**Desktop SMT pick and place machine**

**Who and why**
- Distributors of bench equipment sell it to small electronics makers and laboratories that outgrow hand placing but have no room for a floor machine.
- It takes surface-mount parts from tape or loose stock and sets them on a pasted board.
- We plan 300 machines a year.

**What it must do**
- Place 3,000 parts an hour, within 0.05 mm.
- Hold 27 taped part types at once: twenty of 8 mm, four of 12 mm, two of 16 mm and one of 24 mm tape.
- Handle parts from 1.0 x 0.5 x 0.35 mm up to 20 mm square, 5 mm high and 3 g.
- Take boards up to 280 x 400 mm, or 280 x 200 mm with loose parts also on hand; 0.8 to 1.6 mm thick.

**What it must fit**
- Tape to EIA-481, on 178 mm reels.
- Juki 500-series nozzles, which users already own.
- Mains of 220 V, 50 Hz; rated power 150 W.
- Benches without compressed air.

**Space and handling**
- Everything, with cables and reels, within 1,200 mm wide, 950 mm deep and 450 mm high.
- No more than 70 kg in all. Two people carry it to the bench.

**Use and safety**
- Spent tape must leave the machine by itself.
- Dropped parts must not reach the electronics.
- An emergency stop at the front removes power from every motor that moves the machine.
- If power fails, nothing may drop onto the board.
- A technician must reach all supplies, drivers and boards without lifting the machine or disturbing its alignment.

The designer's answer:

**What 3,000 parts an hour means**

The rate allows 1.2 s a part. A trip from a middle tape past an inspection camera to the middle of a 200 mm deep board and back is about 670 mm along the longer axis of each leg, or 1.12 s at 600 mm/s. One pick and one place, each 10 mm down and up at 150 mm/s, add 0.27 s. A single nozzle therefore fails before it has fed a tape. Two nozzles share the trip: 1.12 + 0.53 = 1.65 s of the 2.4 s allowed for a pair. The rest must cover feeding, looking and acceleration.

**Move the head, not the board**

A moving table would need 800 mm of clear depth for a 400 mm board that travels 400 mm, plus its frame. It would also shake parts that lie in wet paste. I keep the board still and move the head on a bridge, 430 mm in X and 530 mm in Y. The tapes lie along the left edge, the board in the middle.

The gantry, tape lanes and board holder stand on one 8 mm aluminium deck, 630 x 680 mm. Dowels in it place the four shaft posts. The front posts have slots, so the shafts stay parallel while their length is free.

**A bridge that doesn't rack**

The bridge and head weigh about 5.5 kg by estimate. In the worst case one Y shaft carries about 35 N at mid-span. Over 604 mm, a 20 mm steel shaft sags 35 x 604³ / (48 x 206,000 x 7,854) = 0.10 mm; a 16 mm one would sag 0.24 mm. I take 20 mm.

The Y drive is rated at 100 N, which gives 18 m/s². With a belt on the left only, a 1.5 kg head at the far right would pull back with 27 N at 524 mm: 14 N m, or about 240 N on each of the four bushings, whose centres are 30 mm apart on either side. So each side has its own belt, and a cross shaft joins them.

A 20-tooth pulley of 3 mm pitch moves 60 mm a turn, so 600 mm/s needs 600 rpm. At its 9.55 mm pitch radius the 2 N m motor peaks at 209 N. X uses 16 teeth: 1.2 N m gives 157 N at peak, against 70 N rated. Both motors are closed-loop steppers with 1,000-line encoders; four counts a line give 0.015 mm in Y and 0.012 mm in X. A 15 mm profile rail on the 40 x 15 mm beam guides the head.

**One motor for two nozzles**

Two lift motors would add another 225 g to the head. Instead one NEMA 17 motor swings a rocker with 15 mm arms: it presses one slide down while a spring holds the other up. Its rated 0.2 N m gives 13 N at the roller. Without power the springs lift both nozzles, so no brake is needed. Hollow-shaft steppers turn the nozzles directly, and the vacuum passes through them.

The raised tip stands 36.5 mm above the deck and the lowered one 26.5 mm. A 0.35 mm chip on a 0.8 mm board has its top at 26.95 mm, so the nozzle reaches it with 0.45 mm to spare.

**Twenty-seven tapes, one feeder**

Powered feeders would mean 27 motors and their wiring. One air-driven pin on the head can drop into a sprocket hole and let X pull the tape. It costs time in each cycle but leaves the lanes passive, in a row 465 mm long.

The cover film must peel without feeding the tape. A leaf spring presses each tape against the peeling comb with 3.5 N; at a friction of 0.3 on both faces this brakes it with 2.1 N. Each film roller slips at 2.3 N, of which an estimated 1.7 N reaches the comb. All 27 slipping need 27 x 2.3 N x 15 mm = 0.93 N m, or about 1.25 N m with friction in the stack. The take-up drive is rated at 1.6 N m.

Empty tape curls down through the deck on a 31 mm radius and is pushed out at the right. The chute has cheeks, because chips fall with the tape and the electronics lie below.

**Reels and air beside the machine**

Reels hung on the main unit would add to the heavier lift. They stand in a separate trough on the left, with a vacuum pump and a pressure pump on rubber mounts behind a partition. One plug and two hoses part it from the base.

**Making 300 a year**

This volume suits laser, press brake, mill and lathe, without moulds. Base, drawer and trough are mostly folded 1.5 mm steel, welded and powder coated. Posts, carriages and the head's plates and slides are milled from aluminium 6061-T6, with bearing seats bored or reamed in one pass where two must align. Only the film levers and their holders, 8,100 of each a year, and the tape springs, 7,800 of one length, justify forming tools or an extrusion die. The 300 short springs for the 24 mm lane are laser-cut and bent on the press brake.

Motors, rails, bushings, belts, pulleys, cameras, pumps, valves, chains and supplies are bought.

**Wiring, assembly and service**

Supplies, computer, drivers and motion board sit in a drawer that pulls out 400 mm at the rear. The foremost unit then stands 10 mm clear of the rear wall. Leads leave by the fixed wall above it, with slack inside. Two cable chains lead to the head, where a 28-core cable ends on a small board.

The base is welded first. The deck is built on the bench with Y guides, lanes and board holder, then lowered onto the base. Take-up, Y drive, bridge and head follow, then covers and chains, the drawer, and last the trough.

**Check against the brief**

*Rate:* to be tested. Only 0.75 s a pair remains for two feeds, two looks and all acceleration. The far corner of a 400 mm deep board is missed: a trip of about 1,070 mm takes 1.78 s, which with 0.53 s leaves 0.09 s, and the starts and stops of eight moves alone cost 8 x 0.033 = 0.26 s. X and Y must run faster, or the buyer be asked whether the rate is a mean.

*Accuracy:* to be tested. At rated force the 8 mm cross shaft twists so that the right belt lags by about 0.09 mm. The head must settle before it places; if that takes too long, the shaft must be thicker.

*Tapes:* 27 lanes, met. *Reels:* met. The 8 mm slots take reels 14.4 mm wide, the limit of the standard. That makes the trough 720 mm long; at 700 mm each of these 20 slots would be 1 mm too narrow.

*Part size:* met for 20 mm square from the loose-part tray, one at a time: two would fit side by side on nozzles 22 mm apart, but neither could turn. Met from tape too. The open window of the other lanes is 17 mm long, 3 mm too short for such a part. Over the 24 mm lane the comb is therefore cut back 6 mm, past the root of its finger, and a shorter leaf spring has its crest set back as far. That window is 23 mm long, of which the film takes 1 mm. The smallest chips need a narrower nozzle than the 1 mm one fitted; the controller asks the user to fit one from his own set. A 5 mm part clears the board, but a carried and a placed part together must stay under 9.1 mm on a 1.6 mm board; otherwise the head goes round. Over the loose-part tray the limit is 36.5 - 27 = 9.5 mm, so 5 mm parts must leave it row by row, the front one first.

*3 g parts:* to be tested. The 1 mm nozzle holds 0.785 mm² x 0.09 N/mm² = 0.07 N against 0.03 N of weight, too little for full acceleration. Above 0.5 g the controller therefore asks for a nozzle of at least 2 mm bore and halves the acceleration to 9 m/s², at a small cost in rate. That nozzle holds 3.14 x 0.09 = 0.28 N. At a friction of 0.3 it grips a 3 g part sideways with 0.3 x (0.28 - 0.03) = 0.075 N, against the 0.027 N that each axis asks for.

*Boards:* met; the holder opens to 231 mm with the loose-part tray and 463 mm without it, and is 320 mm wide. *Thickness:* met. *Nozzle series:* met.

*Power:* to be measured. With X and Y at rated force and speed the 24 V side draws 9.8 A, or 235 W, before the computer, but a start or stop lasts only 0.6 / 18 = 0.033 s, and the rating is a mean. Eight moves a pair have 16 of them, or 0.22 of the 2.4 s. X and Y then average 0.22 x 146 = 32 W; with 66 W for the vacuum pump and all else on 24 V, and 20 W for the computer, that makes 118 W, or 139 W from the mains at an estimated 85% efficiency. The pressure pump, seldom on, comes on top. Should the mean pass 150 W, X and Y must start more gently, at a cost in rate.

*Mains:* met; 220 V is 4% under the supplies' 230 V. *No shop air:* met. *Space:* met, at about 1,070 x 870 x 377 mm with hoses. *Mass:* the budget is 56 kg and my tally nearer 62 kg, both under 70 kg; to be weighed. *Carrying by two:* not shown; the trough goes separately, but the main unit's own weight has to be worked out, and it has no grips in the model yet.

*Spent tape:* to be tested; it has to be pushed round the curl and along the chute. The tape brake is a weak spot too: it exceeds the film's pull by only 0.4 N, and below a friction of 0.24 the film feeds the tape. Friction must be measured before release, and the leaf made stiffer if it is too low. *Dropped parts:* met with the loose-part tray on, missed with it off: its four M4 holes then lie open through the deck, above the drawer. They need screw plugs, which the model lacks so far. The upward camera looks through a 24 mm hole in the deck, so a glass window closes its light box, flush with the top. The chute's edges end 5 mm below the deck; sponge rubber strips under the deck close this gap, and an ear on each cheek closes it below the right rim.

*Stop:* one contact drops the drives' relay and a second opens their enable line; to be tested. *Power failure:* missed for carried parts if the machine is left alone. The springs hold both nozzles up, but pump and vacuum valves lose their supply, and plain valves would let a part in the air fall at once. These valves latch, so they stay put without current, and a check valve shuts the tank off from the pump. The vacuum may drop from 0.09 to 0.01 N/mm², which still carries 3 g on a 2 mm nozzle; until then the tank takes in 0.15 x 0.8 = 0.12 l of free air. At an assumed leak of 0.2 ml/s a nozzle, both hold for 300 s, time enough to push the head off the board by hand; how long they really hold is to be tested. After that a part can fall. A reserve of current that carries the head off the board by itself has still to be worked out; the model below doesn't have it, and its release waits for it. *Access:* met, given 400 mm free behind the machine and the trough's lead and hoses lifted clear; the head's board is under a cover that two screws hold.

design.py (build123d, millimetres) builds the pieces and their assembly, and ends with product, the parts list, where each made piece names the folder of its shop programs. Its other words: bodies: what moves as one, the first standing still; joins: how the copies of a body hold; joints: a tree, each at 0 in the pose drawn; stops: copies that meet at the end of a range; loops: pins that close a linkage; couples: gears, screws, belts and cables; followers: pushed along until they touch; springs: their two ends; cables: drawn only; order: each copy with the way it comes from, and how far; show: about six seconds of the product at work; yearly: how many are made in a year; spec: the ratings, loads, sizes and flows of such a product; drives: what moves each axis; tools: tool points with their payload. Part 1 of 5:

FILE: design.py
"""Desktop SMT pick and place machine: belt gantry, two nozzles, 27 drag lanes, film take-up, reel and pump trough."""
import math
from collections import defaultdict
from contextlib import contextmanager
from itertools import accumulate

from build123d import *


UP, DOWN, LEFT, RIGHT, FRONT, BACK = (0, 0, 1), (0, 0, -1), (-1, 0, 0), (1, 0, 0), (0, -1, 0), (0, 1, 0)
CUT, BOTH = Mode.SUBTRACT, (-1, 1)
PITCH = {2: 0.4, 2.5: 0.45, 3: 0.5, 4: 0.7, 5: 0.8, 10: 1, 12: 1, 16: 1, 20: 1.5, 22: 1.5, 25: 1.5, 30: 1.5, 36: 1.5}
CLEAR = {2: 2.4, 2.5: 2.9, 3: 3.4, 4: 4.5, 5: 5.5}
CLINCH = {3: 4.2, 4: 5.4}  # holes for clinch nuts and standoffs
COUNTERBORE = {3: 6.5, 4: 8, 5: 10}
SCREW_HEADS = {"ISO4762": {2: (3.8, 2, 1.5), 2.5: (4.5, 2.5, 2), 3: (5.5, 3, 2.5), 4: (7, 4, 3), 5: (8.5, 5, 4)},
               "ISO7380": {3: (5.7, 1.65, 2), 4: (7.6, 2.2, 2.5), 5: (9.5, 2.75, 3)}, "ISO10642": {4: (8.96, 2.48, 2.5)}}
SHEET, THIN = 1.5, 1

# Base
WIDTH, DEPTH, FOOT_H, DECK_Z, DECK_T, RIM = 630, 680, 14, 175, 8, 18
RIM_Z, FLOOR_Z = DECK_Z - DECK_T, FOOT_H + SHEET
NOSE_Y, NOSE_Z, CHIN_Y = -52, 108, -10
BASE_LINE = [(RIM, RIM_Z), (0, RIM_Z), (NOSE_Y, NOSE_Z, 10), (CHIN_Y, FOOT_H), (DEPTH, FOOT_H), (DEPTH, RIM_Z), (DEPTH - RIM, RIM_Z)]
VENTS, VENT_PITCH = 23, 24.3
VENT = [(41.2, 126.5), (-2, 61), (0.4, 46), (2, 46), (3.5, 61), (42.5, 125.6)]  # the tips are as wide as the sheet is thick
FACE_LEAN = math.degrees(math.atan2(RIM_Z - NOSE_Z, -NOSE_Y))
STOP = Pos(533, NOSE_Y / 2, (RIM_Z + NOSE_Z) / 2) * Rot(FACE_LEAN, 0, 0)
STIFFENERS_X, STIFFENER_W, STIFFENER_H, STIFFENER_L = (70, WIDTH - 70), 36, 14, DEPTH - 4  # over the feet; the drawer runs in them
FEET = [(x, y) for x in STIFFENERS_X for y in (70, STIFFENER_L - 70)]
SIDE_SCREWS_Y, EDGE_IN = (180, 360, 530), 10
END_SCREWS = [(x, EDGE_IN) for x in (EDGE_IN, 215, WIDTH - 215, WIDTH - EDGE_IN)] + [(x, DEPTH - EDGE_IN) for x in (110, WIDTH / 2, WIDTH - 110)]
DECK_SCREWS = END_SCREWS + [(x, y) for x in (EDGE_IN, WIDTH - EDGE_IN) for y in SIDE_SCREWS_Y]

# Electrics in a drawer that pulls out at the rear: size, spacing of the fixing holes, places
DRAWER_W, DRAWER_H, DRAWER_Y, DRAWER_Z, DRAWER_OUT = 521, 20, 180, FLOOR_Z + STIFFENER_H + SHEET, 400
DRAWER_STOP = (WIDTH / 2, DEPTH - 24)  # a screw in the floor; the head of a screw under the drawer meets it
DRAWER_CATCH = (WIDTH / 2, DRAWER_STOP[1] - DRAWER_OUT - 5.5)
UNITS = {"Supply 24 V": ((215, 115, 30), (150, 50), [(185, 540)]), "Supply 12 V": ((99, 82, 30), (55, 0), [(125, 370)]),
         "Computer": ((180, 130, 45), (100, 100), [(390, 613)]), "Servo driver": ((75, 118, 34), (0, 100), [(440, 350), (525, 350)])}
BOARD, BOARD_AT, BOARD_HOLES, PCB, STANDOFF = (180, 120), (290, 350), (170, 110), 1.6, 8
PLUGS = {"supply": (-72, 50), "stop": (-50, 52), "fan": (-36, 52), "head": (20, 52), "film motor": (66, 52), "serial": (-82, -38),
         "Y power": (82, 36), "Y signals": (82, 17), "X signals": (82, -17), "X power": (82, -36),
         "Y home": (-52, -52), "X home": (-36, -52), "parts light": (-12, -52), "vacuum pump": (30, -52), "pressure pump": (48, -52)}
INLET_EARTH, DRAWER_EARTH, BASE_EARTHS, DECK_EARTH = (70, 612), (100, 290), [(26, y) for y in (640, 600, 560)], (90, 630)  # one stud a wire
PANEL, PANEL_AT, OPENING, PANEL_SCREWS = (557, 92), (WIDTH / 2, DEPTH, 62), (DRAWER_W + 4, 74), [(-272, -30), (-272, 30), (0, 42), (272, 30), (272, -30)]
INLET, INLET_X, INLET_HOLES, FAN, FAN_X, FAN_HOLES = (28, 48), -220, 40, 60, -90, 50
PORT_Z, GLAND_HOLE = 132, 20.5  # all that leaves the base passes its rear wall, above the drawer
BASE_GLANDS, SOCKET_AT, UNIONS = [(60, PORT_Z), (95, PORT_Z)], (130, PORT_Z), [(160, PORT_Z), (185, PORT_Z)]
CONDUIT_AT = (560, DEPTH, PORT_Z)

# Y axis; heights from the top of the deck
ON_DECK = Pos(0, 0, DECK_Z)
POST_W, POST_T, POST_H, POST_X, POST_Y = 30, 24, 71, 36, 26
SHAFT_D, SHAFT_Z, SHAFT_SEAT, AXLE_Z = 20, 53, 4, 39
REAR_Y = DEPTH - POST_Y
SHAFT_L = REAR_Y - POST_Y - POST_T + 2 * SHAFT_SEAT
POST_SCREWS, POST_DOWEL, TRAY_SCREWS_Y, TRAY_SCREW_Z = (-7, 14), (3.5, 5), (-6, 5), 66
AXLE_D, BEARING_D, BEARING_W, BEARING_LIP = 8, 16, 5, 1  # flanged ball bearing F688
BEARING_SEAT, JOURNAL, END_FLOAT = BEARING_D - 0.005, AXLE_D + 0.005, 0.2  # K6 and k5
BELT_W, BELT_T, BELT_TOOTH, BELT_PITCH, BELT_X = 10, 1.2, 1.2, 3, 12  # HTD 3M: width, back, tooth, pitch
PULLEY_D = {16: 14.5, 20: 18.3, 56: 52.7}
PULLEY_HALF, HUB_SCREW = 7, -10.5
Y_TEETH, X_TEETH, FILM_TEETH = 20, 16, 56
NEMA23, NEMA23_HOLES, NEMA23_PILOT, NEMA23_FLANGE = 57, 47.14, 38.1, 5
Y_MOTOR_X, MOUNT_T, MOUNT_SCREWS = -40, 4, [(9, -20), (9, 19)]
CROSS_D, CROSS_X, CROSS_L = AXLE_D - 0.03, -14, 646
COUPLING_X, COUPLING_D, COUPLING_L, COUPLING_HUB = -19.5, 29, 33, 11.5
COUPLING_SCREWS = [(8.5, s * (COUPLING_L - COUPLING_HUB) / 2) for s in BOTH]
CARRIAGE_Y, CARRIAGE_L, CARRIAGE_TOP, BUSHING_D, WING_TOP = 590, 60, 21, 28, 3
WING_Z = AXLE_Z + PULLEY_D[Y_TEETH] / 2 + BELT_T - SHAFT_Z
Y_CLAMPS, X_CLAMPS, CLAMP_SCREWS, CLAMP_OFF, CLAMP_L, CLAMP_T = (-20, 3), (-22, 1), (-4.5, 4.5), 9, 18, 9
CLAMP_SLOT, DRAW_Z = CLEAR[3] + 3, -5.7  # a screw draws the clamps of a belt's two ends together, to 75 N on X and 50 N on Y
BELT_SQUEEZE = 0.2
Y_RANGE, X_RANGE = (-515, 15), (-418, 12)
SENSOR_H, SENSOR_GAP, Y_SENSOR = 7.4, 1.1, (POST_W / 2, 1, 62)  # a steel flag passes over each sensor's face
CARRIAGE_IN, FLAG_SCREWS = POST_W / 2 + SENSOR_H + SENSOR_GAP, [(y, Y_SENSOR[2] - SHAFT_Z) for y in (19, 26)]

# Bridge; x from the deck's left edge, y and z from the middle of the beam's top face
BRIDGE_Y, BEAM_W, BEAM_H, BEAM_X = 600, 40, 15, 12
BRIDGE_Z = DECK_Z + SHAFT_Z + CARRIAGE_TOP + BEAM_H
BRIDGE = Pos(0, BRIDGE_Y, BRIDGE_Z)
BEAM_SCREWS, BEAM_DOWELS = [(-13, 0), (18, -14), (18, 2)], [(-10, 7.5), (18, -6)]  # the right carriage has no dowels and follows its shaft
RAIL_X, RAIL_L, RAIL_W, RAIL_H, BLOCK_H, BLOCK_HOLES = 69, 500, 15, 12.5, 24, 26  # profile rail EG15
RAIL_HOLES = [10 + 60 * k for k in range(9)]
RAIL_DOWELS = [(RAIL_X + x, RAIL_W / 2 + 1.5) for x in (30, RAIL_L / 2, RAIL_L - 30)]  # the rail is pushed against them
SADDLE_T = 6
X_BELT_Z = BLOCK_H + SADDLE_T + BELT_T + PULLEY_D[X_TEETH] / 2
X_IDLER_X, X_MOTOR_X, UPRIGHT_Y, FORK_W, FORK_FLOOR, MOTOR_PLATE_W, MOTOR_PLATE_T = 29, 602, 9, 32, 24, 58, 8
UPRIGHT_SCREWS, ARM_SCREWS, ARM_T = (-9, 9), (-12, 12), 3
BUFFER_AT, BUFFER_L, SPACER_L, X_SENSOR = (13, 24.5), 6, 24, (75, -BEAM_W / 2, -7.5)  # the saddle meets the buffers end on
HOOD_W, HOOD_SCREWS = 36, [(-8, -7.5), (8, -7.5)]
HOOD_FRONT = [(-28, 64, 8), (-40, 34, 8), (-34, 2)]
X_TRAY, X_TRAY_SCREWS, X_TRAY_Z = (52, 562), (80, 230, 380, 530), 3

# Cable chains: links in the lower run, hinges in the bend, links in the upper run
LINK, LINK_H, LINK_W, LINK_SWING = 28, 20, 40, 40
X_LINKS, Y_LINKS = (10, 5, 9), (10, 6, 11)
END_HOLES = [(28, -8), (28, 8)]
X_CHAIN_X, X_CHAIN_Y, Y_CHAIN_X, Y_CHAIN_Y, Y_TRAY_Z, Y_TRAY_W, GUSSET_Y, GUSSET_T = 490, 52, 665, 570, 58, 48, 10, 3
KEEL_T, KEEL_H = 2, 16
X_RISE, Y_RISE = (LINK / math.tan(math.pi / 2 / links[1]) for links in (X_LINKS, Y_LINKS))
ARM_Z = DECK_Z + Y_TRAY_Z + Y_RISE - ARM_T - BRIDGE_Z

# Head; from the middle of the X block's top face
HEAD_X, HEAD_W = 524, 68
HEAD = BRIDGE * Pos(HEAD_X, 0, BLOCK_H)
PLATE_Y, PLATE_T, PLATE_HALF, PLATE_FOOT, HEAD_TOP, SADDLE_BACK = -46, 6, 32, -43, 87, 22
PLATE_FRONT = PLATE_Y - PLATE_T
PLATE_SCREWS, PLATE_DOWELS, BACK_SCREWS, COVER_SCREWS = (-27, -18.5, 18.5, 27), (-11, 11), (-22, 22), (-23, 23)
COVER_LINE = [(21, 75), (8, 75), (-3, HEAD_TOP), (-89, HEAD_TOP, 14), (-89, -42)]
NOZZLE_X, NOZZLE_Y, STROKE, TIP_Z = 11, -74, 10, -76.5
NEMA17_HOLES, NEMA17_PILOT, NEMA8_HOLES, NEMA8_PILOT = 31, 22, 16, 15
ROCKER_Z, ROCKER_Y, ROCKER_T, ROCKER_ARM, ROLLER_D, FLAG_Z = 50, -64.5, 6, 15, 10, 23
ROCKER_SWING = math.degrees(math.asin(STROKE / ROCKER_ARM))
Z_SENSOR_Z, Z_SENSOR_SCREWS = ROCKER_Z + FLAG_Z, (-8, -15)  # a dowel in the rocker breaks the beam when both nozzles are up
Z_RAIL_Z, Z_RAIL_L, Z_RAIL_HOLES, Z_BLOCK_Z, Z_BLOCK_H, Z_BLOCK_HOLES = 2.5, 55, (-22.5, -7.5, 22.5), 10, 8, (12, 8)  # miniature rail MGN7
SLIDE_Y, SLIDE_T, SEAT_Z, SEAT_T, EAR = PLATE_FRONT - Z_BLOCK_H, 3, -31, 3, (2, 10)
SPRING_X, SPRING_Y, SPRING_PINS_Z, STOP_X = 24, -56, (6, 62), 28.5
STOPS_Z = (EAR[1] + 1.5, EAR[0] - STROKE - 1.5)
EYE_Y, EYE_SCREWS, VALVE_X, VALVE_SCREWS = -33, [(9, 9), (-9, 9)], 23, (-30, -23)
X_FLAG, X_FLAG_L = (-18, X_SENSOR[2] - BLOCK_H), X_SENSOR[1] - SENSOR_H - SENSOR_GAP - PLATE_Y
PIN_AT, PIN_PLATE_T, PIN_SCREWS = (-43, -66), 7, (-26, -14)
PIN_D, PIN_SHANK, PIN_TOP, PIN_TIP, GUIDE_D, GUIDE_TOP, GUIDE_FOOT, NOSE_L = 6, 5.97, 1, -34.5, 12, 14, -24, 7  # heights from the top of the pin plate
AIR_VALVES, AIR_VALVES_Z, AIR_VALVE_HOLES, AIR_PORTS_Z = (36, 30, 15), 27, (28, 0), 21.5
HEAD_BOARD, HEAD_BOARD_Z, HEAD_BOARD_HOLES, SHELF_T = (60, 36), 45, [(-25.5, 0), (25.5, 0)], 2
HEAD_PLUGS = {"cable": (0, 12), "air valves": (-22.5, 12), "left motor": (-14, 1), "Z motor": (0, 1), "right motor": (14, 1), "left valve": (-20, -12), "right valve": (20, -12),
              "rocker sensor": (-8, -12), "pin sensor": (1, -12), "light": (9, -12)}
SHELF_X, SHELF_Z = X_CHAIN_X + LINK * (X_LINKS[2] - X_LINKS[0]) - HEAD_X, X_TRAY_Z + X_RISE - BLOCK_H

# Tape lanes for EIA-481 tape, and the film take-up
TAPES, LAND, LANE_Y, STAY_AFTER, STAY_GAP = [8] * 20 + [12] * 4 + [16] * 2 + [24], 7, 86, 15, 12
LANE_EDGES = [LANE_Y + y + STAY_GAP * (k >= STAY_AFTER) for k, y in enumerate(accumulate((w + LAND for w in TAPES), initial=0))]
LANES = [y + (w + LAND) / 2 for y, w in zip(LANE_EDGES, TAPES)]
STAY_Y, STAY_T, STAY_SCREWS = LANE_EDGES[STAY_AFTER] - STAY_GAP / 2, 6, (12, 21)
LANE_X, LANE_W, LANE_H, TAPE_Z, TAPE_T, FILM_T, WORK_Z = 56, 80, 28, 26.5, 0.8, 0.3, 27
RIDE_Z = LANE_H - FILM_T - TAPE_T  # the underside of a tape that its leaf holds up against the comb
LANE_SCREWS = (LANE_EDGES[0] - 1, STAY_Y, LANE_EDGES[-1] + 1)
LANE_DOWELS = [(LANE_W - 9, y) for y in LANE_SCREWS[::2]]
PEEL_T, COMB_START, PEEL_EDGE, PEEL_BACK, STRIP_FLAT, RELIEF_H = 0.5, 10, 56, 6, 7, 7
GROOVE_Z, LEAF_T, LEAF_W, LEAF_SCREW, LEAF_ROOT, LEAF_CREST, LEAF_END = 18, 0.5, 6, 4.5, 9, 48, 54  # pockets to 5.8 deep pass over the leaf
PEEL_SCREWS = [(COMB_START + 4, y) for y in LANE_EDGES[::9]] + [(LEAF_CREST - 2, y) for y in LANE_EDGES[:21:3] + LANE_EDGES[21:]]
STRIP_SCREWS = [(LANE_W - STRIP_FLAT / 2, y) for y in LANE_EDGES[::9]]
# Empty tape goes down through the deck and out at the right, in bends no tighter than the 30 mm of EIA-481
CURL_R, CURL_TURN, DROP_X, DROP_Y = 31, 78, (158, 171), (LANE_EDGES[0] - 3, LANE_EDGES[-1] + 3)
CHUTE_X, CHUTE_R, CHUTE_Z, CHUTE_TOP, OUTLET_H = 157, 38, 133, RIM_Z - 5, 11
BRACKETS_Y, BRACKET_T = (43, 605), 3
ROLL, BAR, FILM_ROD, TAPE_ROD, BRACKET_DOWEL, FILM_MOTOR = (-46, 82), (-86, 112), (-6, 25), (-36, 11), (-7, 8), (-32, -40.5)
FILM_MOTOR_L = 56
BRACKET_TOP = [(-103, 115, 10), (-86, 126, 10), (-27, 110, 25)]
FOOT_L, FOOT_T, FOOT_SCREWS = 24, 9, [(14, -6), (14, 6)]
BAR_W, WHEEL_D, FILM_SHAFT_D, FILM_FLAT, WASHER_T, FILM_BELT_Y = 14, 30, 10, 4, 2, 591
PINCH_D, PINCH_W, LEVER_L, LEVER_SLOPE, LEVER_CRANK, LEVER_W, LEVER_H, LEVER_SWING = 16, 8, 38, 20, 15, 11, 7, 12
PIVOT = (ROLL[0] - BAR[0] - LEVER_L * math.cos(math.radians(LEVER_SLOPE + LEVER_CRANK)),
         ROLL[1] - BAR[1] + (WHEEL_D + PINCH_D) / 2 + LEVER_L * math.sin(math.radians(LEVER_SLOPE + LEVER_CRANK)))
LEVER = Pos(PIVOT[0], 0, PIVOT[1]) * Rot(0, LEVER_SLOPE, 0)
PINCH = (LEVER_L * math.cos(math.radians(LEVER_CRANK)), -LEVER_L * math.sin(math.radians(LEVER_CRANK)))
HOLDER_W, HOLDER_HALF, HOLDER_FOOT, NECK_W, NECK_Z, SEAT, PIVOT_D, FILM_ROD_D = 14.6, 11, -10, 8.6, 8.5, (-14, -9), 3, 6

# Board holder, pockets, tray and parts camera
HOLDER_X, BAR_L, RODS_X, ROD_Z, ROD_D = 328, 320, (-89, -35, 35, 89), 17, 8
FIXED_Y, FIXED_T, CLAMP_BAR_Y, LOCK_BAR_Y, BAR_T, LEDGE, ROD_SEAT, SUPPORT_Y = 80, 17, 190, 226, 14, 2, 10, 612
LEDGE_Z, BAR_Z = 25.8, 6  # the nozzles reach a 0.35 chip on a 0.6 board
BUSH_D, BUSH_L, TIES, TIE_L, TIE_SUNK = 15, 24, [(-62, ROD_Z), (62, ROD_Z)], 30, 8  # KH0824; two shoulder screws tie the clamp bar to the lock bar
CLAMP_RANGE = (LOCK_BAR_Y - TIE_L - CLAMP_BAR_Y - TIE_SUNK, LOCK_BAR_Y - CLAMP_BAR_Y - BUSH_L)
FIXED_SCREWS, SUPPORT_SCREWS, SUPPORT_PINS = (-130, 0, 130), (-15, 15), [(318, 172), (390, 160)]
POCKET_X, POCKET_PLATE, POCKET_SCREWS, POCKET_SCREW_Z = 178, (254, 56, 15), (77, 222), 19
TRAY_AT, TRAY, TRAY_Z, TRAY_BAR_T, TRAY_RIM, TRAY_HOLES = (424, 448), (205, 136, 5), 24, 12, 6, (191, 124)
CAMERA_AT, BOX, BOX_SCREWS, CAMERA_SCREWS, CAMERA_Z = (140, 48), (70, 62, 23), [(-27, -21), (27, 21)], [(-10, 26), (10, 26)], -75

# Trough; from its lower right front corner
TROUGH, TROUGH_L, TROUGH_H, COVER_H, PARTITION_Y = Pos(-147, 6, 4), 720, 148, 184, 483
BULGE, LIP_Z, WALL_LEAN, TROUGH_FLOOR = (-233, 85), 114, 32, 13
TROUGH_BOTTOM = [(*BULGE, 6), (-213, 0), (-175, 0), (-163, TROUGH_FLOOR), (-55, TROUGH_FLOOR), (-43, 0), (0, 0)]
REEL_RODS, REEL_ROD_Z, REEL_D, PACK_D = (-169, -34), 45, 178, 156
REEL_X = sum(REEL_RODS) / 2
REEL_Z = REEL_ROD_Z + math.sqrt(((REEL_D + ROD_D) / 2) ** 2 - (REEL_X - REEL_RODS[0]) ** 2)
WIRE_D, WIRE_L, WIRE_Z, WIRE_SLOPE, COMB_X, RAIL_T = 1.5, 222.5, 131.5, 8, -210, 3
SLOT_PITCH = {8: 16, 12: 20, 16: 24}  # a slot for each lane: reels to 14.4, 18.4 and 22.4 wide, and 30.4 in the last, beside the partition
WIRES_Y = list(accumulate((SLOT_PITCH[w] for w in TAPES[:-1]), initial=1))[1:]
REELS_Y = [y + SLOT_PITCH[8] / 2 for y in WIRES_Y[2:7]]
KEEPER_SCREWS, HOOD_SCREWS_Y, WALL_SCREW_Z = (28, 247, 466), (510, 602, 694), 141
HANDLE_AT, HANDLE_SCREWS = (-98, 0, 153), (-27, 27)
REGULATOR_AT, COUPLER_AT, GAUGE_AT = (-33, 682), (-28, 636), (-33, 536)
BOBBINS, BOBBIN_H, PUMP_PLATE_T = [(x, y) for x in (-150, -68) for y in (506, 706)], 15, 3
PUMPS_AT, PUMP_HOLES, TANK_AT, RECEIVER_AT, TANK_HOLES = [(-136, 610), (-74, 610)], (36, 0), (-104, 672), (-189, 600), (70, 0)
TROUGH_GLANDS, TROUGH_EARTH = [(-100, 110), (-65, 110)], (-110, 492)


# Sketches and features

def outline(corners):
    """A sketch through corners (u, v) or (u, v, radius)."""
    points, runs = [Vector(c[0], c[1]) for c in corners], []
    for k, (p, corner) in enumerate(zip(points, corners)):
        if len(corner) > 2 and corner[2]:
            a, b = (points[k - 1] - p).normalized(), (points[(k + 1) % len(points)] - p).normalized()
            half = math.acos(a.dot(b)) / 2
            back = corner[2] / math.tan(half)
            runs.append((p + a * back, p + (a + b).normalized() * corner[2] * (1 / math.sin(half) - 1), p + b * back))
        else:
            runs.append((p,))
    with BuildSketch() as sketch:
        with BuildLine():
            for run, following in zip(runs, runs[1:] + runs[:1]):
                if len(run) == 3:
                    ThreePointArc(*run)
                if (following[0] - run[-1]).length > 1e-6:
                    Line(run[-1], following[0])
        make_face()
    return sketch.sketch


def skins(line, t):
    """Both faces of a strip that lies left of a line; a corner's third number is its inside radius, else one thickness."""
    points, near, far = [Vector(c[0], c[1]) for c in line], [], []
    ways = [(b - a).normalized() for a, b in zip(points, points[1:])]
    for p, corner, a, b in zip(points, line, ways[:1] + ways, ways + ways[-1:]):
        q, turn = p + Vector(-a.Y - b.Y, a.X + b.X) * (t / (1 + a.dot(b))), a.cross(b).Z
        r = corner[2] if len(corner) > 2 else t
        near.append((p.X, p.Y, (r + t * (turn > 0)) * (abs(turn) > 1e-9)))
        far.append((q.X, q.Y, (r + t * (turn < 0)) * (abs(turn) > 1e-9)))
    return near, far


def strip(line, t):
    """The section of a bent strip."""
    near, far = skins(line, t)
    return outline(near + far[::-1])


def panes(w, h, r=0, spots=((0, 0),)):
    """Rectangles with round corners; with r at half the width, slots."""
    with BuildSketch() as sketch:
        with Locations(*spots):
            if 2 * r >= min(w, h):
                SlotOverall(max(w, h), min(w, h), rotation=90 * (h > w))
            elif r:
                RectangleRounded(w, h, r)
            else:
                Rectangle(w, h)
    return sketch.sketch


def grid(w, h, u=0, v=0):
    """The corners of a w x h pattern about (u, v)."""
    return sorted({(u + i * w / 2, v + j * h / 2) for i in BOTH for j in BOTH})


def on_z(z, spots):
    return [(x, y, z) for x, y in spots]


def on_y(y, spots):
    return [(x, y, z) for x, z in spots]


def on_x(x, spots):
    return [(x, y, z) for y, z in spots]


def facing(at, way, x=None):
    """The place at a point whose z axis looks along way."""
    return Location(Plane(at, x_dir=x or (UP if abs(way[0]) > 0.999 else RIGHT), z_dir=way))


def prism(sketch, axis, a, b, mode=Mode.ADD):
    """Extrudes a sketch from a to b along an axis; it is drawn in (y, z), (x, z) or (x, y)."""
    plane, way = {"X": (Plane.YZ.offset(a), RIGHT), "Y": (Plane.XZ.offset(-a), BACK), "Z": (Plane.XY.offset(a), UP)}[axis]
    extrude(plane * sketch, amount=b - a, dir=way, mode=mode)


def block(x0, x1, y0, y1, z0, z1, mode=Mode.ADD):
    with Locations(((x0 + x1) / 2, (y0 + y1) / 2, (z0 + z1) / 2)):
        Box(abs(x1 - x0), abs(y1 - y0), abs(z1 - z0), mode=mode)


def turned(profile, spots=((0, 0, 0),), way=UP, mode=Mode.ADD):
    """Revolves a profile of (diameter, distance along way) at each spot."""
    body = revolve(Plane.XZ * outline([(c[0] / 2, *c[1:]) for c in profile]), Axis.Z, mode=Mode.PRIVATE)
    with Locations(*[Location(Plane(spot, z_dir=way)) for spot in spots]):
        add(body, mode=mode)


def boss(d, length, spots=((0, 0, 0),), way=UP, mode=Mode.ADD):
    with Locations(*[Location(Plane(spot, z_dir=way)) for spot in spots]):
        Cylinder(d / 2, length, align=(Align.CENTER, Align.CENTER, Align.MIN), mode=mode)


def holes(d, depth, spots=((0, 0, 0),), way=UP):
    boss(d, depth, spots, way, CUT)


def tapped(m, depth, spots, way, blind=True):
    """Threads; the tap drill of a blind one goes three pitches further."""
    core, end = m - PITCH[m], depth + 3 * PITCH[m]
    turned([(0, 0), (m, 0), (m, depth), *([(core, depth), (core, end), (0, end + 0.3 * core)] if blind else [(0, depth)])], spots, way, CUT)


def ream_stock(d):
    return 0.1 if d < 10 else 0.2 if d < 14 else 0.4


def reamed(d, depth, spots, way, blind=False, lead=0.4):
    """H7 holes with a lead-in; the drill of a blind one goes 1 further."""
    core = d - ream_stock(d)
    floor = [(core, depth), (core, depth + 1), (0, depth + 1 + 0.3 * core)] if blind else [(0, depth)]
    turned([(0, 0), (d + 2 * lead, 0), (d, lead), (d, depth), *floor], spots, way, CUT)


def counterbored(m, sunk, depth, spots, way):
    turned([(0, 0), (COUNTERBORE[m], 0), (COUNTERBORE[m], sunk), (CLEAR[m], sunk), (CLEAR[m], depth), (0, depth)], spots, way, CUT)


def countersunk(depth, spots):  # ISO 10642 M4
    turned([(0, 0), (9, 0), (CLEAR[4], 2.25), (CLEAR[4], depth), (0, depth)], spots, DOWN, CUT)


def hexagon(across):
    with BuildSketch() as sketch:
        RegularPolygon(across / 2, 6, major_radius=False)
    return sketch.sketch


def side_x(side, x):
    """A distance from the deck's left edge (side 1) or right edge (side -1)."""
    return x if side > 0 else WIDTH - x


def wall_x(z):
    """The trough's leaning left wall at a height."""
    return BULGE[0] + (z - BULGE[1]) * math.tan(math.radians(WALL_LEAN))


def wire_z(x):
    return WIRE_Z + x * math.tan(math.radians(WIRE_SLOPE))


# Base

def make_base_wrap():
    with BuildPart() as p:
        prism(strip(BASE_LINE, SHEET), "X", SHEET, WIDTH - SHEET)
        with Locations(STOP):
            Cylinder(22.5 / 2, 4 * SHEET, mode=CUT)  # IEC 60947 22 mm button
        holes(CLINCH[4], SHEET, on_z(RIM_Z - SHEET, END_SCREWS))
        holes(CLEAR[4], SHEET, on_z(FOOT_H, FEET + BASE_EARTHS))
        holes(CLINCH[4], SHEET, on_z(FOOT_H, [DRAWER_STOP]))
        x, _, z = PANEL_AT
        prism(panes(*OPENING, 1.5, [(x, z)]), "Y", DEPTH - SHEET, DEPTH, CUT)
        for d, spots in ((GLAND_HOLE, BASE_GLANDS), (16.2, [SOCKET_AT]), (12.5, UNIONS), (25.5, [CONDUIT_AT[::2]])):  # M20, GX16, M12, M25
            holes(d, SHEET, on_y(DEPTH, spots), FRONT)
        holes(CLINCH[3], SHEET, on_y(DEPTH, shifted(PANEL_SCREWS, x, z)), FRONT)
    return p.part


def board_holes(x=0, y=0):
    return grid(*BOARD_HOLES, x, y) + grid(0, BOARD_HOLES[1], x, y)


def make_base_side(side):
    with BuildPart() as p:
        start, low = RIM + 4, RIM_Z - 3 * SHEET
        prism(outline(skins(BASE_LINE, SHEET)[0][1:-1]), "X", 0, SHEET)
        block(0, SHEET, start - 2, DEPTH - start + 2, low, RIM_Z, CUT)  # bend reliefs
        prism(strip([(RIM, RIM_Z), (0, RIM_Z), (0, low)], SHEET), "Y", start, DEPTH - start)
        vent = extrude(Plane.YZ * outline(VENT), amount=SHEET, dir=RIGHT, mode=Mode.PRIVATE)
        with Locations(*[(0, k * VENT_PITCH, 0) for k in range(VENTS)]):
            add(vent, mode=CUT)
        holes(CLINCH[4], SHEET, [(EDGE_IN, y, RIM_Z) for y in SIDE_SCREWS_Y], DOWN)
        if side < 0:
            prism(panes(DROP_Y[1] - DROP_Y[0], OUTLET_H, 1, [(sum(DROP_Y) / 2, CHUTE_Z + OUTLET_H / 2)]), "X", 0, SHEET, CUT)  # empty tape leaves here
            mirror(about=Plane.YZ, mode=Mode.REPLACE)
    return p.part


def make_tape_chute():
    lean = math.asin((CHUTE_Z + CHUTE_R - CHUTE_TOP) / CHUTE_R)
    run = CHUTE_R * math.tan((math.pi / 2 - lean) / 2)
    corner = CHUTE_X + CHUTE_R - run
    with BuildPart() as p:
        line = [(WIDTH - SHEET, CHUTE_Z), (corner, CHUTE_Z, CHUTE_R), (corner - (run + 1) * math.sin(lean), CHUTE_Z + (run + 1) * math.cos(lean))]
        prism(strip(line, THIN), "Y", *DROP_Y)
    return p.part


def make_chute_cheek():  # it ties the base's sides together and keeps the tape from the electrics
    with BuildPart() as p:
        block(SHEET, WIDTH - SHEET, 0, SHEET, CHUTE_Z - 3, CHUTE_TOP)
        block(WIDTH - RIM, WIDTH - 2 * SHEET, 0, SHEET, CHUTE_TOP, RIM_Z - SHEET - 0.3)  # an ear below the rim, where the deck's seal ends
    return p.part


def make_seal(length, height):  # sponge rubber under the deck, drawn as the chute's edges press it
    with BuildPart() as p:
        block(0, length, -1.5, 1.5, -height, 0)
    return p.part


def make_stiffener():  # the drawer lies on its short leg and under its lip
    w, lip = STIFFENER_W / 2, STIFFENER_H + DRAWER_H + 0.5 + SHEET
    with BuildPart() as p:
        prism(strip([(11 - w, lip), (-w, lip), (-w, 0), (w, 0), (w, STIFFENER_H)], SHEET), "Y", -STIFFENER_L / 2, STIFFENER_L / 2)
        holes(CLINCH[4], SHEET, [(0, y - STIFFENER_L / 2, 0) for _, y in FEET[:2]])
    return p.part


def make_drawer():
    left, right, top = (WIDTH - DRAWER_W) / 2, (WIDTH + DRAWER_W) / 2, DRAWER_H - SHEET
    with BuildPart() as p:
        prism(strip([(left, top), (left, -SHEET), (right, -SHEET), (right, top)], SHEET), "Y", DRAWER_Y + 5, DEPTH)
        prism(strip([(DRAWER_Y, top), (DRAWER_Y, -SHEET), (DRAWER_Y + 5, -SHEET)], SHEET), "X", left + 12, right - 12)
        units = [s for _, span, places in UNITS.values() for at in places for s in grid(*span, *at)]
        holes(CLEAR[4], SHEET, on_z(0, [INLET_EARTH, DRAWER_EARTH, DRAWER_CATCH] + units), DOWN)
        holes(CLINCH[3], SHEET, on_z(0, board_holes(*BOARD_AT)), DOWN)
    return p.part


def make_rear_panel():
    x, _, z = PANEL_AT
    with BuildPart() as p:
        prism(panes(*PANEL, 3), "Y", 0, SHEET)
        prism(panes(INLET[0] + 0.4, INLET[1] + 0.4, 0, [(INLET_X, 0)]), "Y", 0, SHEET, CUT)  # IEC 60320 C14 module
        prism(panes(4, 42, 2, [(FAN_X + 7 * k, 0) for k in range(-3, 4)]), "Y", 0, SHEET, CUT)
        prism(panes(160, 28, 3, [(UNITS["Computer"][2][0][0] - x, DRAWER_Z + 22 - z)]), "Y", 0, SHEET, CUT)  # the computer's ports
        holes(CLEAR[3], SHEET, on_y(0, PANEL_SCREWS + grid(FAN_HOLES, FAN_HOLES, FAN_X)), BACK)
        holes(CLINCH[3], SHEET, on_y(0, grid(INLET_HOLES, 0, INLET_X)), BACK)
    return p.part


def post_spots(offsets, end):
    return [(side_x(side, POST_X + u), (POST_Y if end > 0 else REAR_Y) + end * v) for side in BOTH for u, v in offsets]


def shifted(spots, x, y):
    return [(u + x, v + y) for u, v in spots]


REAR_POST_HOLES, FRONT_POST_HOLES = (post_spots([(u, 0) for u in POST_SCREWS], end) for end in BOTH)
DECK_DOWELS = [spot for end in BOTH for spot in post_spots([POST_DOWEL], end)] + shifted(LANE_DOWELS, LANE_X, 0)
BAR_HOLES = [(LANE_X + LANE_W / 2, y) for y in LANE_SCREWS] + [(HOLDER_X + x, FIXED_Y + 7.5) for x in FIXED_SCREWS]
FEET_Y = (BRACKETS_Y[0] + FOOT_L / 2, BRACKETS_Y[1] - FOOT_L / 2)
FOOT_HOLES = [spot for y in FEET_Y for spot in shifted(FOOT_SCREWS, 0, y)]
SUPPORT_HOLES = [(HOLDER_X + x + u, SUPPORT_Y) for x in RODS_X for u in SUPPORT_SCREWS]
STAY_HOLES = [(x, STAY_Y) for x in STAY_SCREWS]


def make_deck():
    with BuildPart() as p:
        prism(panes(WIDTH, DEPTH, 2, [(WIDTH / 2, DEPTH / 2)]), "Z", -DECK_T, 0)
        countersunk(DECK_T, on_z(0, DECK_SCREWS))
        holes(CLEAR[5], DECK_T, on_z(0, REAR_POST_HOLES), DOWN)
        holes(6, DECK_T, on_z(0, FRONT_POST_HOLES), DOWN)  # the front posts slide on their dowels to the shafts' length
        holes(CLEAR[4], DECK_T, on_z(0, BAR_HOLES + shifted(BOX_SCREWS, *CAMERA_AT)), DOWN)
        holes(24, DECK_T, on_z(0, [CAMERA_AT]), DOWN)
        prism(panes(DROP_X[1] - DROP_X[0], DROP_Y[1] - DROP_Y[0], 6.5, [(sum(DROP_X) / 2, sum(DROP_Y) / 2)]), "Z", -DECK_T, 0, CUT)  # for empty tape
        reamed(4, DECK_T, on_z(0, DECK_DOWELS), DOWN)
        tapped(4, DECK_T, on_z(0, FOOT_HOLES + [DECK_EARTH] + shifted(MOUNT_SCREWS, 0, REAR_Y) + grid(*TRAY_HOLES, *TRAY_AT) + shifted(CAMERA_SCREWS, *CAMERA_AT)), DOWN, blind=False)
        tapped(3, DECK_T, on_z(0, SUPPORT_HOLES + STAY_HOLES), DOWN, blind=False)
    return p.part


# Y axis

def make_post(side, end):
    """side: 1 left, -1 right; end: 1 front, -1 rear."""
    w, t = POST_W / 2, POST_T / 2
    with BuildPart() as p:
        shape = [(-w, 0), (w + 10, 0), (w + 10, 12), (w, 20, 6), (w, POST_H), (-w, POST_H)]
        prism(outline([(side * c[0], *c[1:]) for c in shape]), "Y", -t, t)
        reamed(SHAFT_D, SHAFT_SEAT, [(0, end * t, SHAFT_Z)], (0, -end, 0))
        counterbored(5, 6, POST_T, [(0, -end * t, SHAFT_Z)], (0, end, 0))
        reamed(BEARING_SEAT, POST_W, [(-side * w, 0, AXLE_Z)], (side, 0, 0))
        tapped(5, 10, [(side * u, 0, 0) for u in POST_SCREWS], UP)
        dowel = (side * POST_DOWEL[0], end * POST_DOWEL[1])
        if end < 0:
            reamed(4, 7, on_z(0, [dowel]), UP, blind=True)
        else:
            prism(panes(4.02, 8, 2.01, [dowel]), "Z", 0, 7, CUT)  # the deck's dowel holds the shaft parallel and leaves its length free
        if side < 0:
            holes(CLEAR[3], POST_W, [(w, end * y, TRAY_SCREW_Z) for y in TRAY_SCREWS_Y], LEFT)
        elif end < 0:
            tapped(3, 6, [Y_SENSOR], LEFT)
    return p.part


def make_y_carriage(side):
    half, belt = CARRIAGE_L / 2, BELT_X - POST_X
    with BuildPart() as p:
        block(-17, CARRIAGE_IN, -half, half, -18, CARRIAGE_TOP)
        prism(outline([(-10, -half), (-10, 24), (-17, 24), (-17, 14, 8.5), (belt - 13, 14, 2), (belt - 13, -half, 2)]), "Z", WING_Z, WING_TOP)
        reamed(BUSHING_D, CARRIAGE_L, [(0, -half, 0)], BACK)
        prism(panes(CLEAR[3], CLAMP_SLOT, 2, [(belt - CLAMP_OFF, y + v) for y in Y_CLAMPS for v in CLAMP_SCREWS]), "Z", WING_Z, WING_TOP, CUT)
        tapped(4, 7.5, on_z(CARRIAGE_TOP, shifted(BEAM_SCREWS, 0, BRIDGE_Y - CARRIAGE_Y)), DOWN)
        if side < 0:
            mirror(about=Plane.YZ, mode=Mode.REPLACE)
        else:
            tapped(3, 6, on_x(CARRIAGE_IN, FLAG_SCREWS), LEFT)
            reamed(3, 6.5, on_z(CARRIAGE_TOP, shifted(BEAM_DOWELS, 0, BRIDGE_Y - CARRIAGE_Y)), DOWN, blind=True, lead=0.3)
    return p.part


def make_y_flag():
    with BuildPart() as p:
        prism(panes(30, 15, 2, [(CARRIAGE_L / 2, FLAG_SCREWS[0][1])]), "X", 0, SHEET)
        holes(CLEAR[3], SHEET, on_x(0, FLAG_SCREWS), RIGHT)
    return p.part


def make_belt_clamp(threaded):  # it squeezes the back of one belt end, whose teeth lie in its grooves
    half, land = CLAMP_L / 2, BELT_T - BELT_SQUEEZE
    with BuildPart() as p:
        block(-13, BELT_W / 2 + 1.8, -half, half, -CLAMP_T, 0)
        block(-BELT_W / 2 - 0.3, BELT_W / 2 + 0.3, -half, half, -land, 0, CUT)
        prism(panes(BELT_W + 1.6, 1.8, 0.9, [(0, BELT_PITCH * k) for k in range(-2, 3)]), "Z", -land - BELT_TOOTH - 0.1, 0, CUT)
        holes(CLEAR[3], CLAMP_L, [(0, -half, DRAW_Z)], BACK)
        if threaded:
            tapped(3, CLAMP_T, [(-CLAMP_OFF, y, 0) for y in CLAMP_SCREWS], DOWN, blind=False)
        else:
            prism(panes(CLEAR[3], CLAMP_SLOT, 2, [(-CLAMP_OFF, y) for y in CLAMP_SCREWS]), "Z", -CLAMP_T, 0, CUT)
    return p.part


def make_y_idler_axle():
    """Pressed into its idler; it turns in two bearings in the post."""
    end, tight = 8 + POST_W + 2 * BEARING_LIP + END_FLOAT, AXLE_D + 0.03
    with BuildPart() as p:
        turned([(0, -7.5), (AXLE_D - 0.8, -7.5), (tight, -7.1), (tight, 7), (JOURNAL, 7.5), (JOURNAL, end - 0.4), (AXLE_D - 0.8, end), (0, end)])
        tapped(4, 9, [(0, 0, end)], DOWN)
    return p.part


def make_x_idler_axle():
    """Pressed into its idler; it turns in a bearing in each cheek of the fork."""
    end = (BEAM_W + END_FLOAT) / 2 + BEARING_LIP
    with BuildPart() as p:
        half = [(AXLE_D + 0.03, 7.5), (JOURNAL, 8), (JOURNAL, end - 0.4), (AXLE_D - 0.8, end), (0, end)]
        turned([(d, -z) for d, z in half[::-1]] + half)
        for s in BOTH:
            tapped(4, 9, [(0, 0, s * end)], (0, 0, -s))
    return p.part


def make_cross_shaft():
    with BuildPart() as p:
        boss(CROSS_D, CROSS_L)
        for z0, z1 in ((COUPLING_HUB, 21), (CROSS_L - 9, CROSS_L)):
            block(AXLE_D / 2 - 0.5, AXLE_D, -4, 4, z0, z1, CUT)  # flats for the set screws
    return p.part


def nema23(u, v):
    return grid(NEMA23_HOLES, NEMA23_HOLES, u, v)


def make_y_motor_mount():
    with BuildPart() as p:
        prism(strip([(Y_MOTOR_X, AXLE_Z + 31), (Y_MOTOR_X, 0), (17, 0)], MOUNT_T), "Y", -31, 31)
        holes(NEMA23_PILOT + 0.9, MOUNT_T, [(Y_MOTOR_X, 0, AXLE_Z)], RIGHT)  # NEMA 23; the coupling centres the motor before it is bolted
        holes(CLEAR[4], MOUNT_T, on_x(Y_MOTOR_X, nema23(0, AXLE_Z)), RIGHT)
        holes(CLEAR[4], MOUNT_T, on_z(0, MOUNT_SCREWS))
    return p.part


def make_y_chain_tray():
    w = Y_TRAY_W / 2
    with BuildPart() as p:
        prism(strip([(-w, 6), (-w, -SHEET), (w, -SHEET), (w, 6)], SHEET), "Y", GUSSET_Y, DEPTH - GUSSET_Y)
        holes(CLEAR[3], SHEET, [(v, Y_CHAIN_Y + u, 0) for u, v in END_HOLES], DOWN)
    return p.part


def make_tray_keel():
    with BuildPart() as p:
        block(-KEEL_T / 2, KEEL_T / 2, GUSSET_Y, DEPTH - GUSSET_Y, -SHEET - KEEL_H, -SHEET)
    return p.part


def make_tray_gusset(end):
    """From the outer face of its post."""
    face, tray = GUSSET_Y - POST_Y, Y_CHAIN_X - (WIDTH - POST_X + POST_W / 2)
    with BuildPart() as p:
        prism(outline([(7, POST_H), (7, 21, 2), (tray + 10, 21, 6), (tray + Y_TRAY_W / 2, Y_TRAY_Z - 3, 6), (tray + Y_TRAY_W / 2, Y_TRAY_Z),
                       (tray - Y_TRAY_W / 2, Y_TRAY_Z, 2), (22, POST_H, 2)]), "Y", face - GUSSET_T, face)
        prism(strip([(0, POST_T / 2), (0, face - GUSSET_T), (8, face - GUSSET_T)], GUSSET_T), "Z", POST_H - 16, POST_H)
        tapped(3, GUSSET_T, [(0, y, TRAY_SCREW_Z) for y in TRAY_SCREWS_Y], RIGHT, blind=False)
        if end < 0:
            mirror(about=Plane.XZ, mode=Mode.REPLACE)
    return p.part


# Bridge

BEAM_HOLES = [(side_x(side, POST_X + x), y) for side in BOTH for x, y in BEAM_SCREWS]
FORK_SCREWS = grid(2 * UPRIGHT_SCREWS[1], UPRIGHT_Y + BEAM_W / 2)
UPRIGHT_HOLES = shifted(FORK_SCREWS, X_IDLER_X, 0) + [(X_MOTOR_X + u, UPRIGHT_Y + MOTOR_PLATE_T / 2) for u in UPRIGHT_SCREWS]


def make_beam():
    with BuildPart() as p:
        block(BEAM_X, WIDTH - BEAM_X, -BEAM_W / 2, BEAM_W / 2, -BEAM_H, 0)
        tapped(3, 10, [(RAIL_X + x, 0, 0) for x in RAIL_HOLES], DOWN)
        reamed(3, 7, on_z(0, RAIL_DOWELS), DOWN, blind=True, lead=0.3)
        first, second = shifted(BEAM_DOWELS, POST_X, 0)
        reamed(3, 6.5, on_z(-BEAM_H, [first]), UP, blind=True, lead=0.3)
        with BuildSketch(Plane.XY.offset(-BEAM_H)), Locations(second):  # the second dowel holds the beam square, in a slot that points at the first
            SlotOverall(4, 3.02, rotation=math.degrees(math.atan2(second[1] - first[1], second[0] - first[0])))
        extrude(amount=6.5, mode=CUT)
        counterbored(4, 5, BEAM_H, on_z(0, BEAM_HOLES), DOWN)
        counterbored(4, 5, BEAM_H, on_z(-BEAM_H, UPRIGHT_HOLES), UP)
        tapped(3, 6, [(x, BEAM_W / 2, -8.5) for x in X_TRAY_SCREWS], FRONT)
        tapped(3, 6, [X_SENSOR], BACK)
        for side in BOTH:
            tapped(3, 6, on_x(side_x(side, BEAM_X), HOOD_SCREWS), (side, 0, 0))
    return p.part


def make_idler_post():  # a fork; both bearing seats are reamed in one pass
    w, t = FORK_W / 2, BEAM_W / 2
    with BuildPart() as p:
        half = [(t, 0), (t, 52, 2), (UPRIGHT_Y, 52, 1), (UPRIGHT_Y, FORK_FLOOR, 6.5)]
        prism(outline(half + [(-c[0], *c[1:]) for c in half[::-1]]), "X", -w, w)
        reamed(BEARING_SEAT, BEAM_W, [(0, -t, X_BELT_Z)], BACK)
        tapped(4, 12, on_z(0, FORK_SCREWS), UP)
        holes(COUNTERBORE[4], X_BELT_Z, [(POST_X + BEAM_SCREWS[0][0] - X_IDLER_X, 0, 0)])  # the beam's screw goes in through it
        tapped(3, 7, on_x(w, [BUFFER_AT]), LEFT)
    return p.part


def make_x_motor_plate():
    with BuildPart() as p:
        w = MOTOR_PLATE_W / 2
        prism(outline([(-w, 0), (w, 0), (w, ARM_Z, 2), (-w, ARM_Z, 2)]), "Y", 0, MOTOR_PLATE_T)
        tapped(3, 7, on_x(-w, shifted([BUFFER_AT], -UPRIGHT_Y, 0)), RIGHT)
        reamed(NEMA23_PILOT + 0.1, MOTOR_PLATE_T, [(0, MOTOR_PLATE_T, X_BELT_Z)], FRONT)  # NEMA 23
        tapped(4, MOTOR_PLATE_T, on_y(0, nema23(0, X_BELT_Z)), BACK, blind=False)
        tapped(4, 12, [(u, MOTOR_PLATE_T / 2, 0) for u in UPRIGHT_SCREWS], UP)
        tapped(4, 8.5, [(u, MOTOR_PLATE_T / 2, ARM_Z) for u in ARM_SCREWS], DOWN)
    return p.part


def make_chain_arm():
    x, y = Y_CHAIN_X - X_MOTOR_X, Y_CHAIN_Y + LINK * (Y_LINKS[2] - Y_LINKS[0]) - BRIDGE_Y - UPRIGHT_Y
    with BuildPart() as p:
        prism(outline([(-20, -3, 3), (30, -3, 3), (x - 18, y + 14, 3), (x + 21, y + 14, 3), (x + 21, y + 40, 3), (20, y + 40, 3), (-20, 12, 3)]), "Z", 0, ARM_T)
        holes(CLEAR[4], ARM_T, [(u, MOTOR_PLATE_T / 2, 0) for u in ARM_SCREWS])
        tapped(3, ARM_T, [(x + v, y + u, 0) for u, v in END_HOLES], UP, blind=False)
    return p.part


def make_x_chain_tray():
    far = X_CHAIN_Y + LINK_W / 2 + 2
    with BuildPart() as p:
        prism(strip([(far, X_TRAY_Z + 9), (far, X_TRAY_Z), (BEAM_W / 2, X_TRAY_Z), (BEAM_W / 2, -14)], SHEET), "X", *X_TRAY)
        holes(CLEAR[3], SHEET, [(x, BEAM_W / 2, -8.5) for x in X_TRAY_SCREWS], BACK)
        holes(CLEAR[3], SHEET, [(X_CHAIN_X + u, X_CHAIN_Y + v, X_TRAY_Z) for u, v in END_HOLES], DOWN)
    return p.part


def hood_line(side):
    """The right hood ends at the motor plate."""
    top = HOOD_FRONT[0][1]
    return ([(30, 2), (30, top)] if side > 0 else [(UPRIGHT_Y - 0.5, top)]) + HOOD_FRONT


def make_hood(side):
    with BuildPart() as p:
        prism(strip(hood_line(side), THIN), "X", 0, side * HOOD_W)
    return p.part


def make_hood_end(side):
    with BuildPart() as p:
        foot = [(-30, -14, 2), (30, -14, 2)] if side > 0 else [(-30, -14, 2), (14, -14, 2), (14, -1), (UPRIGHT_Y - 0.5, -1)]
        prism(outline(skins(hood_line(side), THIN)[0] + foot), "X", -side * THIN, 0)
        holes(CLEAR[3], THIN, on_x(0, HOOD_SCREWS), (-side, 0, 0))
    return p.part

# Head

def make_saddle():
    with BuildPart() as p:
        block(-31, 31, PLATE_Y, SADDLE_BACK, 0, SADDLE_T)
        countersunk(SADDLE_T, on_z(SADDLE_T, grid(BLOCK_HOLES, BLOCK_HOLES)))
        reamed(16, SADDLE_T, [(0, EYE_Y, SADDLE_T)], DOWN)
        holes(CLEAR[2.5], SADDLE_T, on_z(0, shifted(EYE_SCREWS, 0, EYE_Y) + [(s * VALVE_X, y) for s in BOTH for y in VALVE_SCREWS]))
        tapped(3, SADDLE_T, [(x + u, CLAMP_OFF, 0) for x in X_CLAMPS for u in CLAMP_SCREWS], UP, blind=False)
        tapped(3, 7, [(u, PLATE_Y, SADDLE_T / 2) for u in PLATE_SCREWS], BACK)
        reamed(3, 6, [(u, PLATE_Y, SADDLE_T / 2) for u in PLATE_DOWELS], BACK, blind=True, lead=0.3)
        tapped(3, 7, [(u, SADDLE_BACK, SADDLE_T / 2) for u in BACK_SCREWS], FRONT)
    return p.part


def make_head_plate():
    with BuildPart() as p:
        half = [(PLATE_HALF, PLATE_FOOT), (PLATE_HALF, 18), (26, 18, 3.5), (26, 42, 3.5), (PLATE_HALF, 42), (PLATE_HALF, HEAD_TOP - THIN, 4)]
        prism(outline(half + [(-c[0], *c[1:]) for c in half[::-1]]), "Y", 0, PLATE_T)
        reamed(NEMA17_PILOT, PLATE_T, [(0, PLATE_T, ROCKER_Z)], FRONT)  # NEMA 17
        holes(CLEAR[3], PLATE_T, on_y(0, grid(NEMA17_HOLES, NEMA17_HOLES, 0, ROCKER_Z) + [X_FLAG]), BACK)
        counterbored(3, 3.5, PLATE_T, [(u, 0, SADDLE_T / 2) for u in PLATE_SCREWS], BACK)
        tapped(2, PLATE_T, [(s * NOZZLE_X, 0, Z_RAIL_Z + z) for s in BOTH for z in Z_RAIL_HOLES], BACK, blind=False)
        reamed(3, PLATE_T, [(PLATE_DOWELS[0], PLATE_T, SADDLE_T / 2)], FRONT, lead=0.3)
        prism(panes(5, 3.02, 1.51, [(PLATE_DOWELS[1], SADDLE_T / 2)]), "Y", 0, PLATE_T, CUT)  # the second dowel holds the plate level, in a slot that points at the first
        tapped(3, PLATE_T, [(u, 0, Z_SENSOR_Z) for u in Z_SENSOR_SCREWS], BACK, blind=False)
        reamed(3, PLATE_T, [(s * STOP_X, 0, z) for s in BOTH for z in STOPS_Z], BACK, lead=0.3)
        reamed(2, PLATE_T, [(s * SPRING_X, 0, SPRING_PINS_Z[1]) for s in BOTH], BACK, lead=0.3)
        tapped(3, 6, [(u, PLATE_T / 2, HEAD_TOP - THIN) for u in COVER_SCREWS], DOWN)
        tapped(3, 6, [(u, PLATE_T / 2, PLATE_FOOT) for u in PIN_SCREWS], UP)
    return p.part


def make_x_flag():
    with BuildPart() as p:
        turned([(0, 0), (11, 0), (12, 0.5), (12, X_FLAG_L - 0.5), (11, X_FLAG_L), (0, X_FLAG_L)])
        tapped(3, 6, [(0, 0, 0)], UP)
    return p.part


def make_z_slide(side):
    top, front = ROCKER_Z - ROLLER_D / 2, NOZZLE_Y - SLIDE_Y
    inner, outer = NOZZLE_X - 10.5, NOZZLE_X + 10.5
    with BuildPart() as p:
        prism(outline([(inner, SEAT_Z - SEAT_T), (outer, SEAT_Z - SEAT_T), (outer, EAR[0], 4.5), (31, EAR[0]), (31, EAR[1]), (outer, EAR[1], 4.5),
                       (outer, top), (8, top), (8, 28, 6), (inner, 20)]), "Y", -SLIDE_T, 0)
        block(inner, outer, front - 10.5, 0, SEAT_Z - SEAT_T, SEAT_Z)
        holes(NEMA8_PILOT + 0.1, SEAT_T, [(NOZZLE_X, front, SEAT_Z)], DOWN)  # NEMA 8
        holes(CLEAR[2], SEAT_T, on_z(SEAT_Z, grid(NEMA8_HOLES, NEMA8_HOLES, NOZZLE_X, front)), DOWN)
        holes(CLEAR[2], SLIDE_T, on_y(0, grid(*Z_BLOCK_HOLES, NOZZLE_X, Z_BLOCK_Z)), FRONT)
        reamed(2, SLIDE_T, [(SPRING_X, 0, SPRING_PINS_Z[0])], FRONT, lead=0.3)
        if side < 0:
            mirror(about=Plane.YZ, mode=Mode.REPLACE)
    return p.part


def make_rocker():
    with BuildPart() as p:
        half = [(4, -8, 2), (8, -4, 4), (ROCKER_ARM + 4, -4, 3.5), (ROCKER_ARM + 4, 4, 3.5), (4, 4, 4), (4, FLAG_Z + 4, 3.5)]
        prism(outline(half + [(-c[0], *c[1:]) for c in half[::-1]]), "Y", -ROCKER_T, 0)
        reamed(5, ROCKER_T, [(0, 0, 0)], FRONT, lead=0.3)
        reamed(3, ROCKER_T, [(0, 0, FLAG_Z)], FRONT, lead=0.3)
        tapped(3, ROCKER_T, [(s * ROCKER_ARM, 0, 0) for s in BOTH], FRONT, blind=False)
        tapped(3, 7, [(0, -ROCKER_T / 2, -8)], UP, blind=False)
    return p.part


def make_pin_plate():
    (x, y), back, r = PIN_AT, PLATE_Y + 1, GUIDE_D / 2 + 2.5
    with BuildPart() as p:
        prism(outline([(x - r, y - r, 6), (x + r, y - r, 6), (x + r, back - 10, 4.5), (-9.5, back - 10, 2), (-9.5, back, 2), (x - r, back, 6)]), "Z", -PIN_PLATE_T, 0)
        reamed(GUIDE_D, PIN_PLATE_T, [(x, y, 0)], DOWN)
        holes(CLEAR[3], PIN_PLATE_T, [(u, PLATE_Y - PLATE_T / 2, 0) for u in PIN_SCREWS], DOWN)
    return p.part


def make_pin_guide():  # it takes the tape's side load off the cylinder's rod
    tight, loose = GUIDE_D + 0.03, GUIDE_D - 0.4
    with BuildPart() as p:
        turned([(0, GUIDE_FOOT), (loose - 2, GUIDE_FOOT), (loose, GUIDE_FOOT + 1), (loose, -PIN_PLATE_T - 1), (tight, -PIN_PLATE_T), (tight, 0), (15, 0), (15, GUIDE_TOP - 0.5), (14, GUIDE_TOP), (0, GUIDE_TOP)])
        reamed(PIN_D, GUIDE_TOP - GUIDE_FOOT, [(0, 0, GUIDE_FOOT)], UP)
        tapped(10, NOSE_L + 0.5, [(0, 0, GUIDE_TOP)], DOWN)  # M10 x 1 cylinder nose
        holes(1.6, 8, [(0, 8, GUIDE_TOP - NOSE_L - 2)], FRONT)  # vents the room above the pin
    return p.part


def make_drag_pin(d=PIN_SHANK):  # for the 1.5 sprocket holes of EIA-481 tape
    with BuildPart() as p:
        turned([(0, PIN_TOP), (d, PIN_TOP), (d, GUIDE_FOOT), (1.2, PIN_TIP + 3.5), (1.2, PIN_TIP + 0.6), (0.6, PIN_TIP), (0, PIN_TIP)])
        tapped(3, 6, [(0, 0, PIN_TOP)], DOWN)
    return p.part


def make_chain_shelf():
    x, back = SHELF_X, SADDLE_BACK + SHELF_T
    with BuildPart() as p:
        prism(strip([(X_CHAIN_Y + LINK_W / 2, SHELF_Z), (SADDLE_BACK, SHELF_Z), (SADDLE_BACK, -2)], SHELF_T), "X", x + 12, 31)
        prism(outline([(x, -2), (-31, -2), (-31, 30), (x + 12, 52), (x, 52)]), "Y", SADDLE_BACK, back, CUT)
        holes(CLEAR[3], SHELF_T, [(u, back, SADDLE_T / 2) for u in BACK_SCREWS] + on_y(back, grid(*AIR_VALVE_HOLES, 0, AIR_VALVES_Z)), FRONT)
        prism(panes(24, 6, 3, [(0, AIR_PORTS_Z)]), "Y", SADDLE_BACK, back, CUT)  # for the valves' hoses and lead
        prism(panes(24, 8, 4, [(-6, X_CHAIN_Y + 8.5)]), "Z", SHELF_Z - SHELF_T, SHELF_Z, CUT)  # for the air hose
        holes(CLINCH[3], SHELF_T, on_y(back, shifted(HEAD_BOARD_HOLES, 0, HEAD_BOARD_Z)), FRONT)
        holes(CLINCH[3], SHELF_T, on_z(SHELF_Z, shifted(END_HOLES, x, X_CHAIN_Y)), DOWN)
    return p.part


def make_head_cover():
    w, front = HEAD_W / 2 - THIN, COVER_LINE[-1][0]
    with BuildPart() as p:
        prism(strip(COVER_LINE, THIN), "X", -w, w)
        prism(panes(5, 28, 2.5, [(11 * k, -20) for k in (-1, 0, 1)]), "Y", front, front + THIN, CUT)
        holes(CLEAR[3], THIN, [(u, PLATE_Y - PLATE_T / 2, HEAD_TOP) for u in COVER_SCREWS], DOWN)
    return p.part


def make_head_cover_side():
    with BuildPart() as p:
        hem = [(-66, -42, 3), (-56, 5, 5), (-47, 5), (-47, 31, 4.5), (-37, 31, 4.5), (-37, 5), (-10, 5), (-10, 31, 2), (10, 31, 2), (10, 5), (21, 5, 2)]
        prism(outline(skins(COVER_LINE, THIN)[0] + hem), "X", -THIN / 2, THIN / 2)
    return p.part


def make_board(size, spots):
    with BuildPart() as p:
        prism(panes(*size), "Z", 0, PCB)
        holes(3.2, PCB, on_z(0, spots))
    return p.part
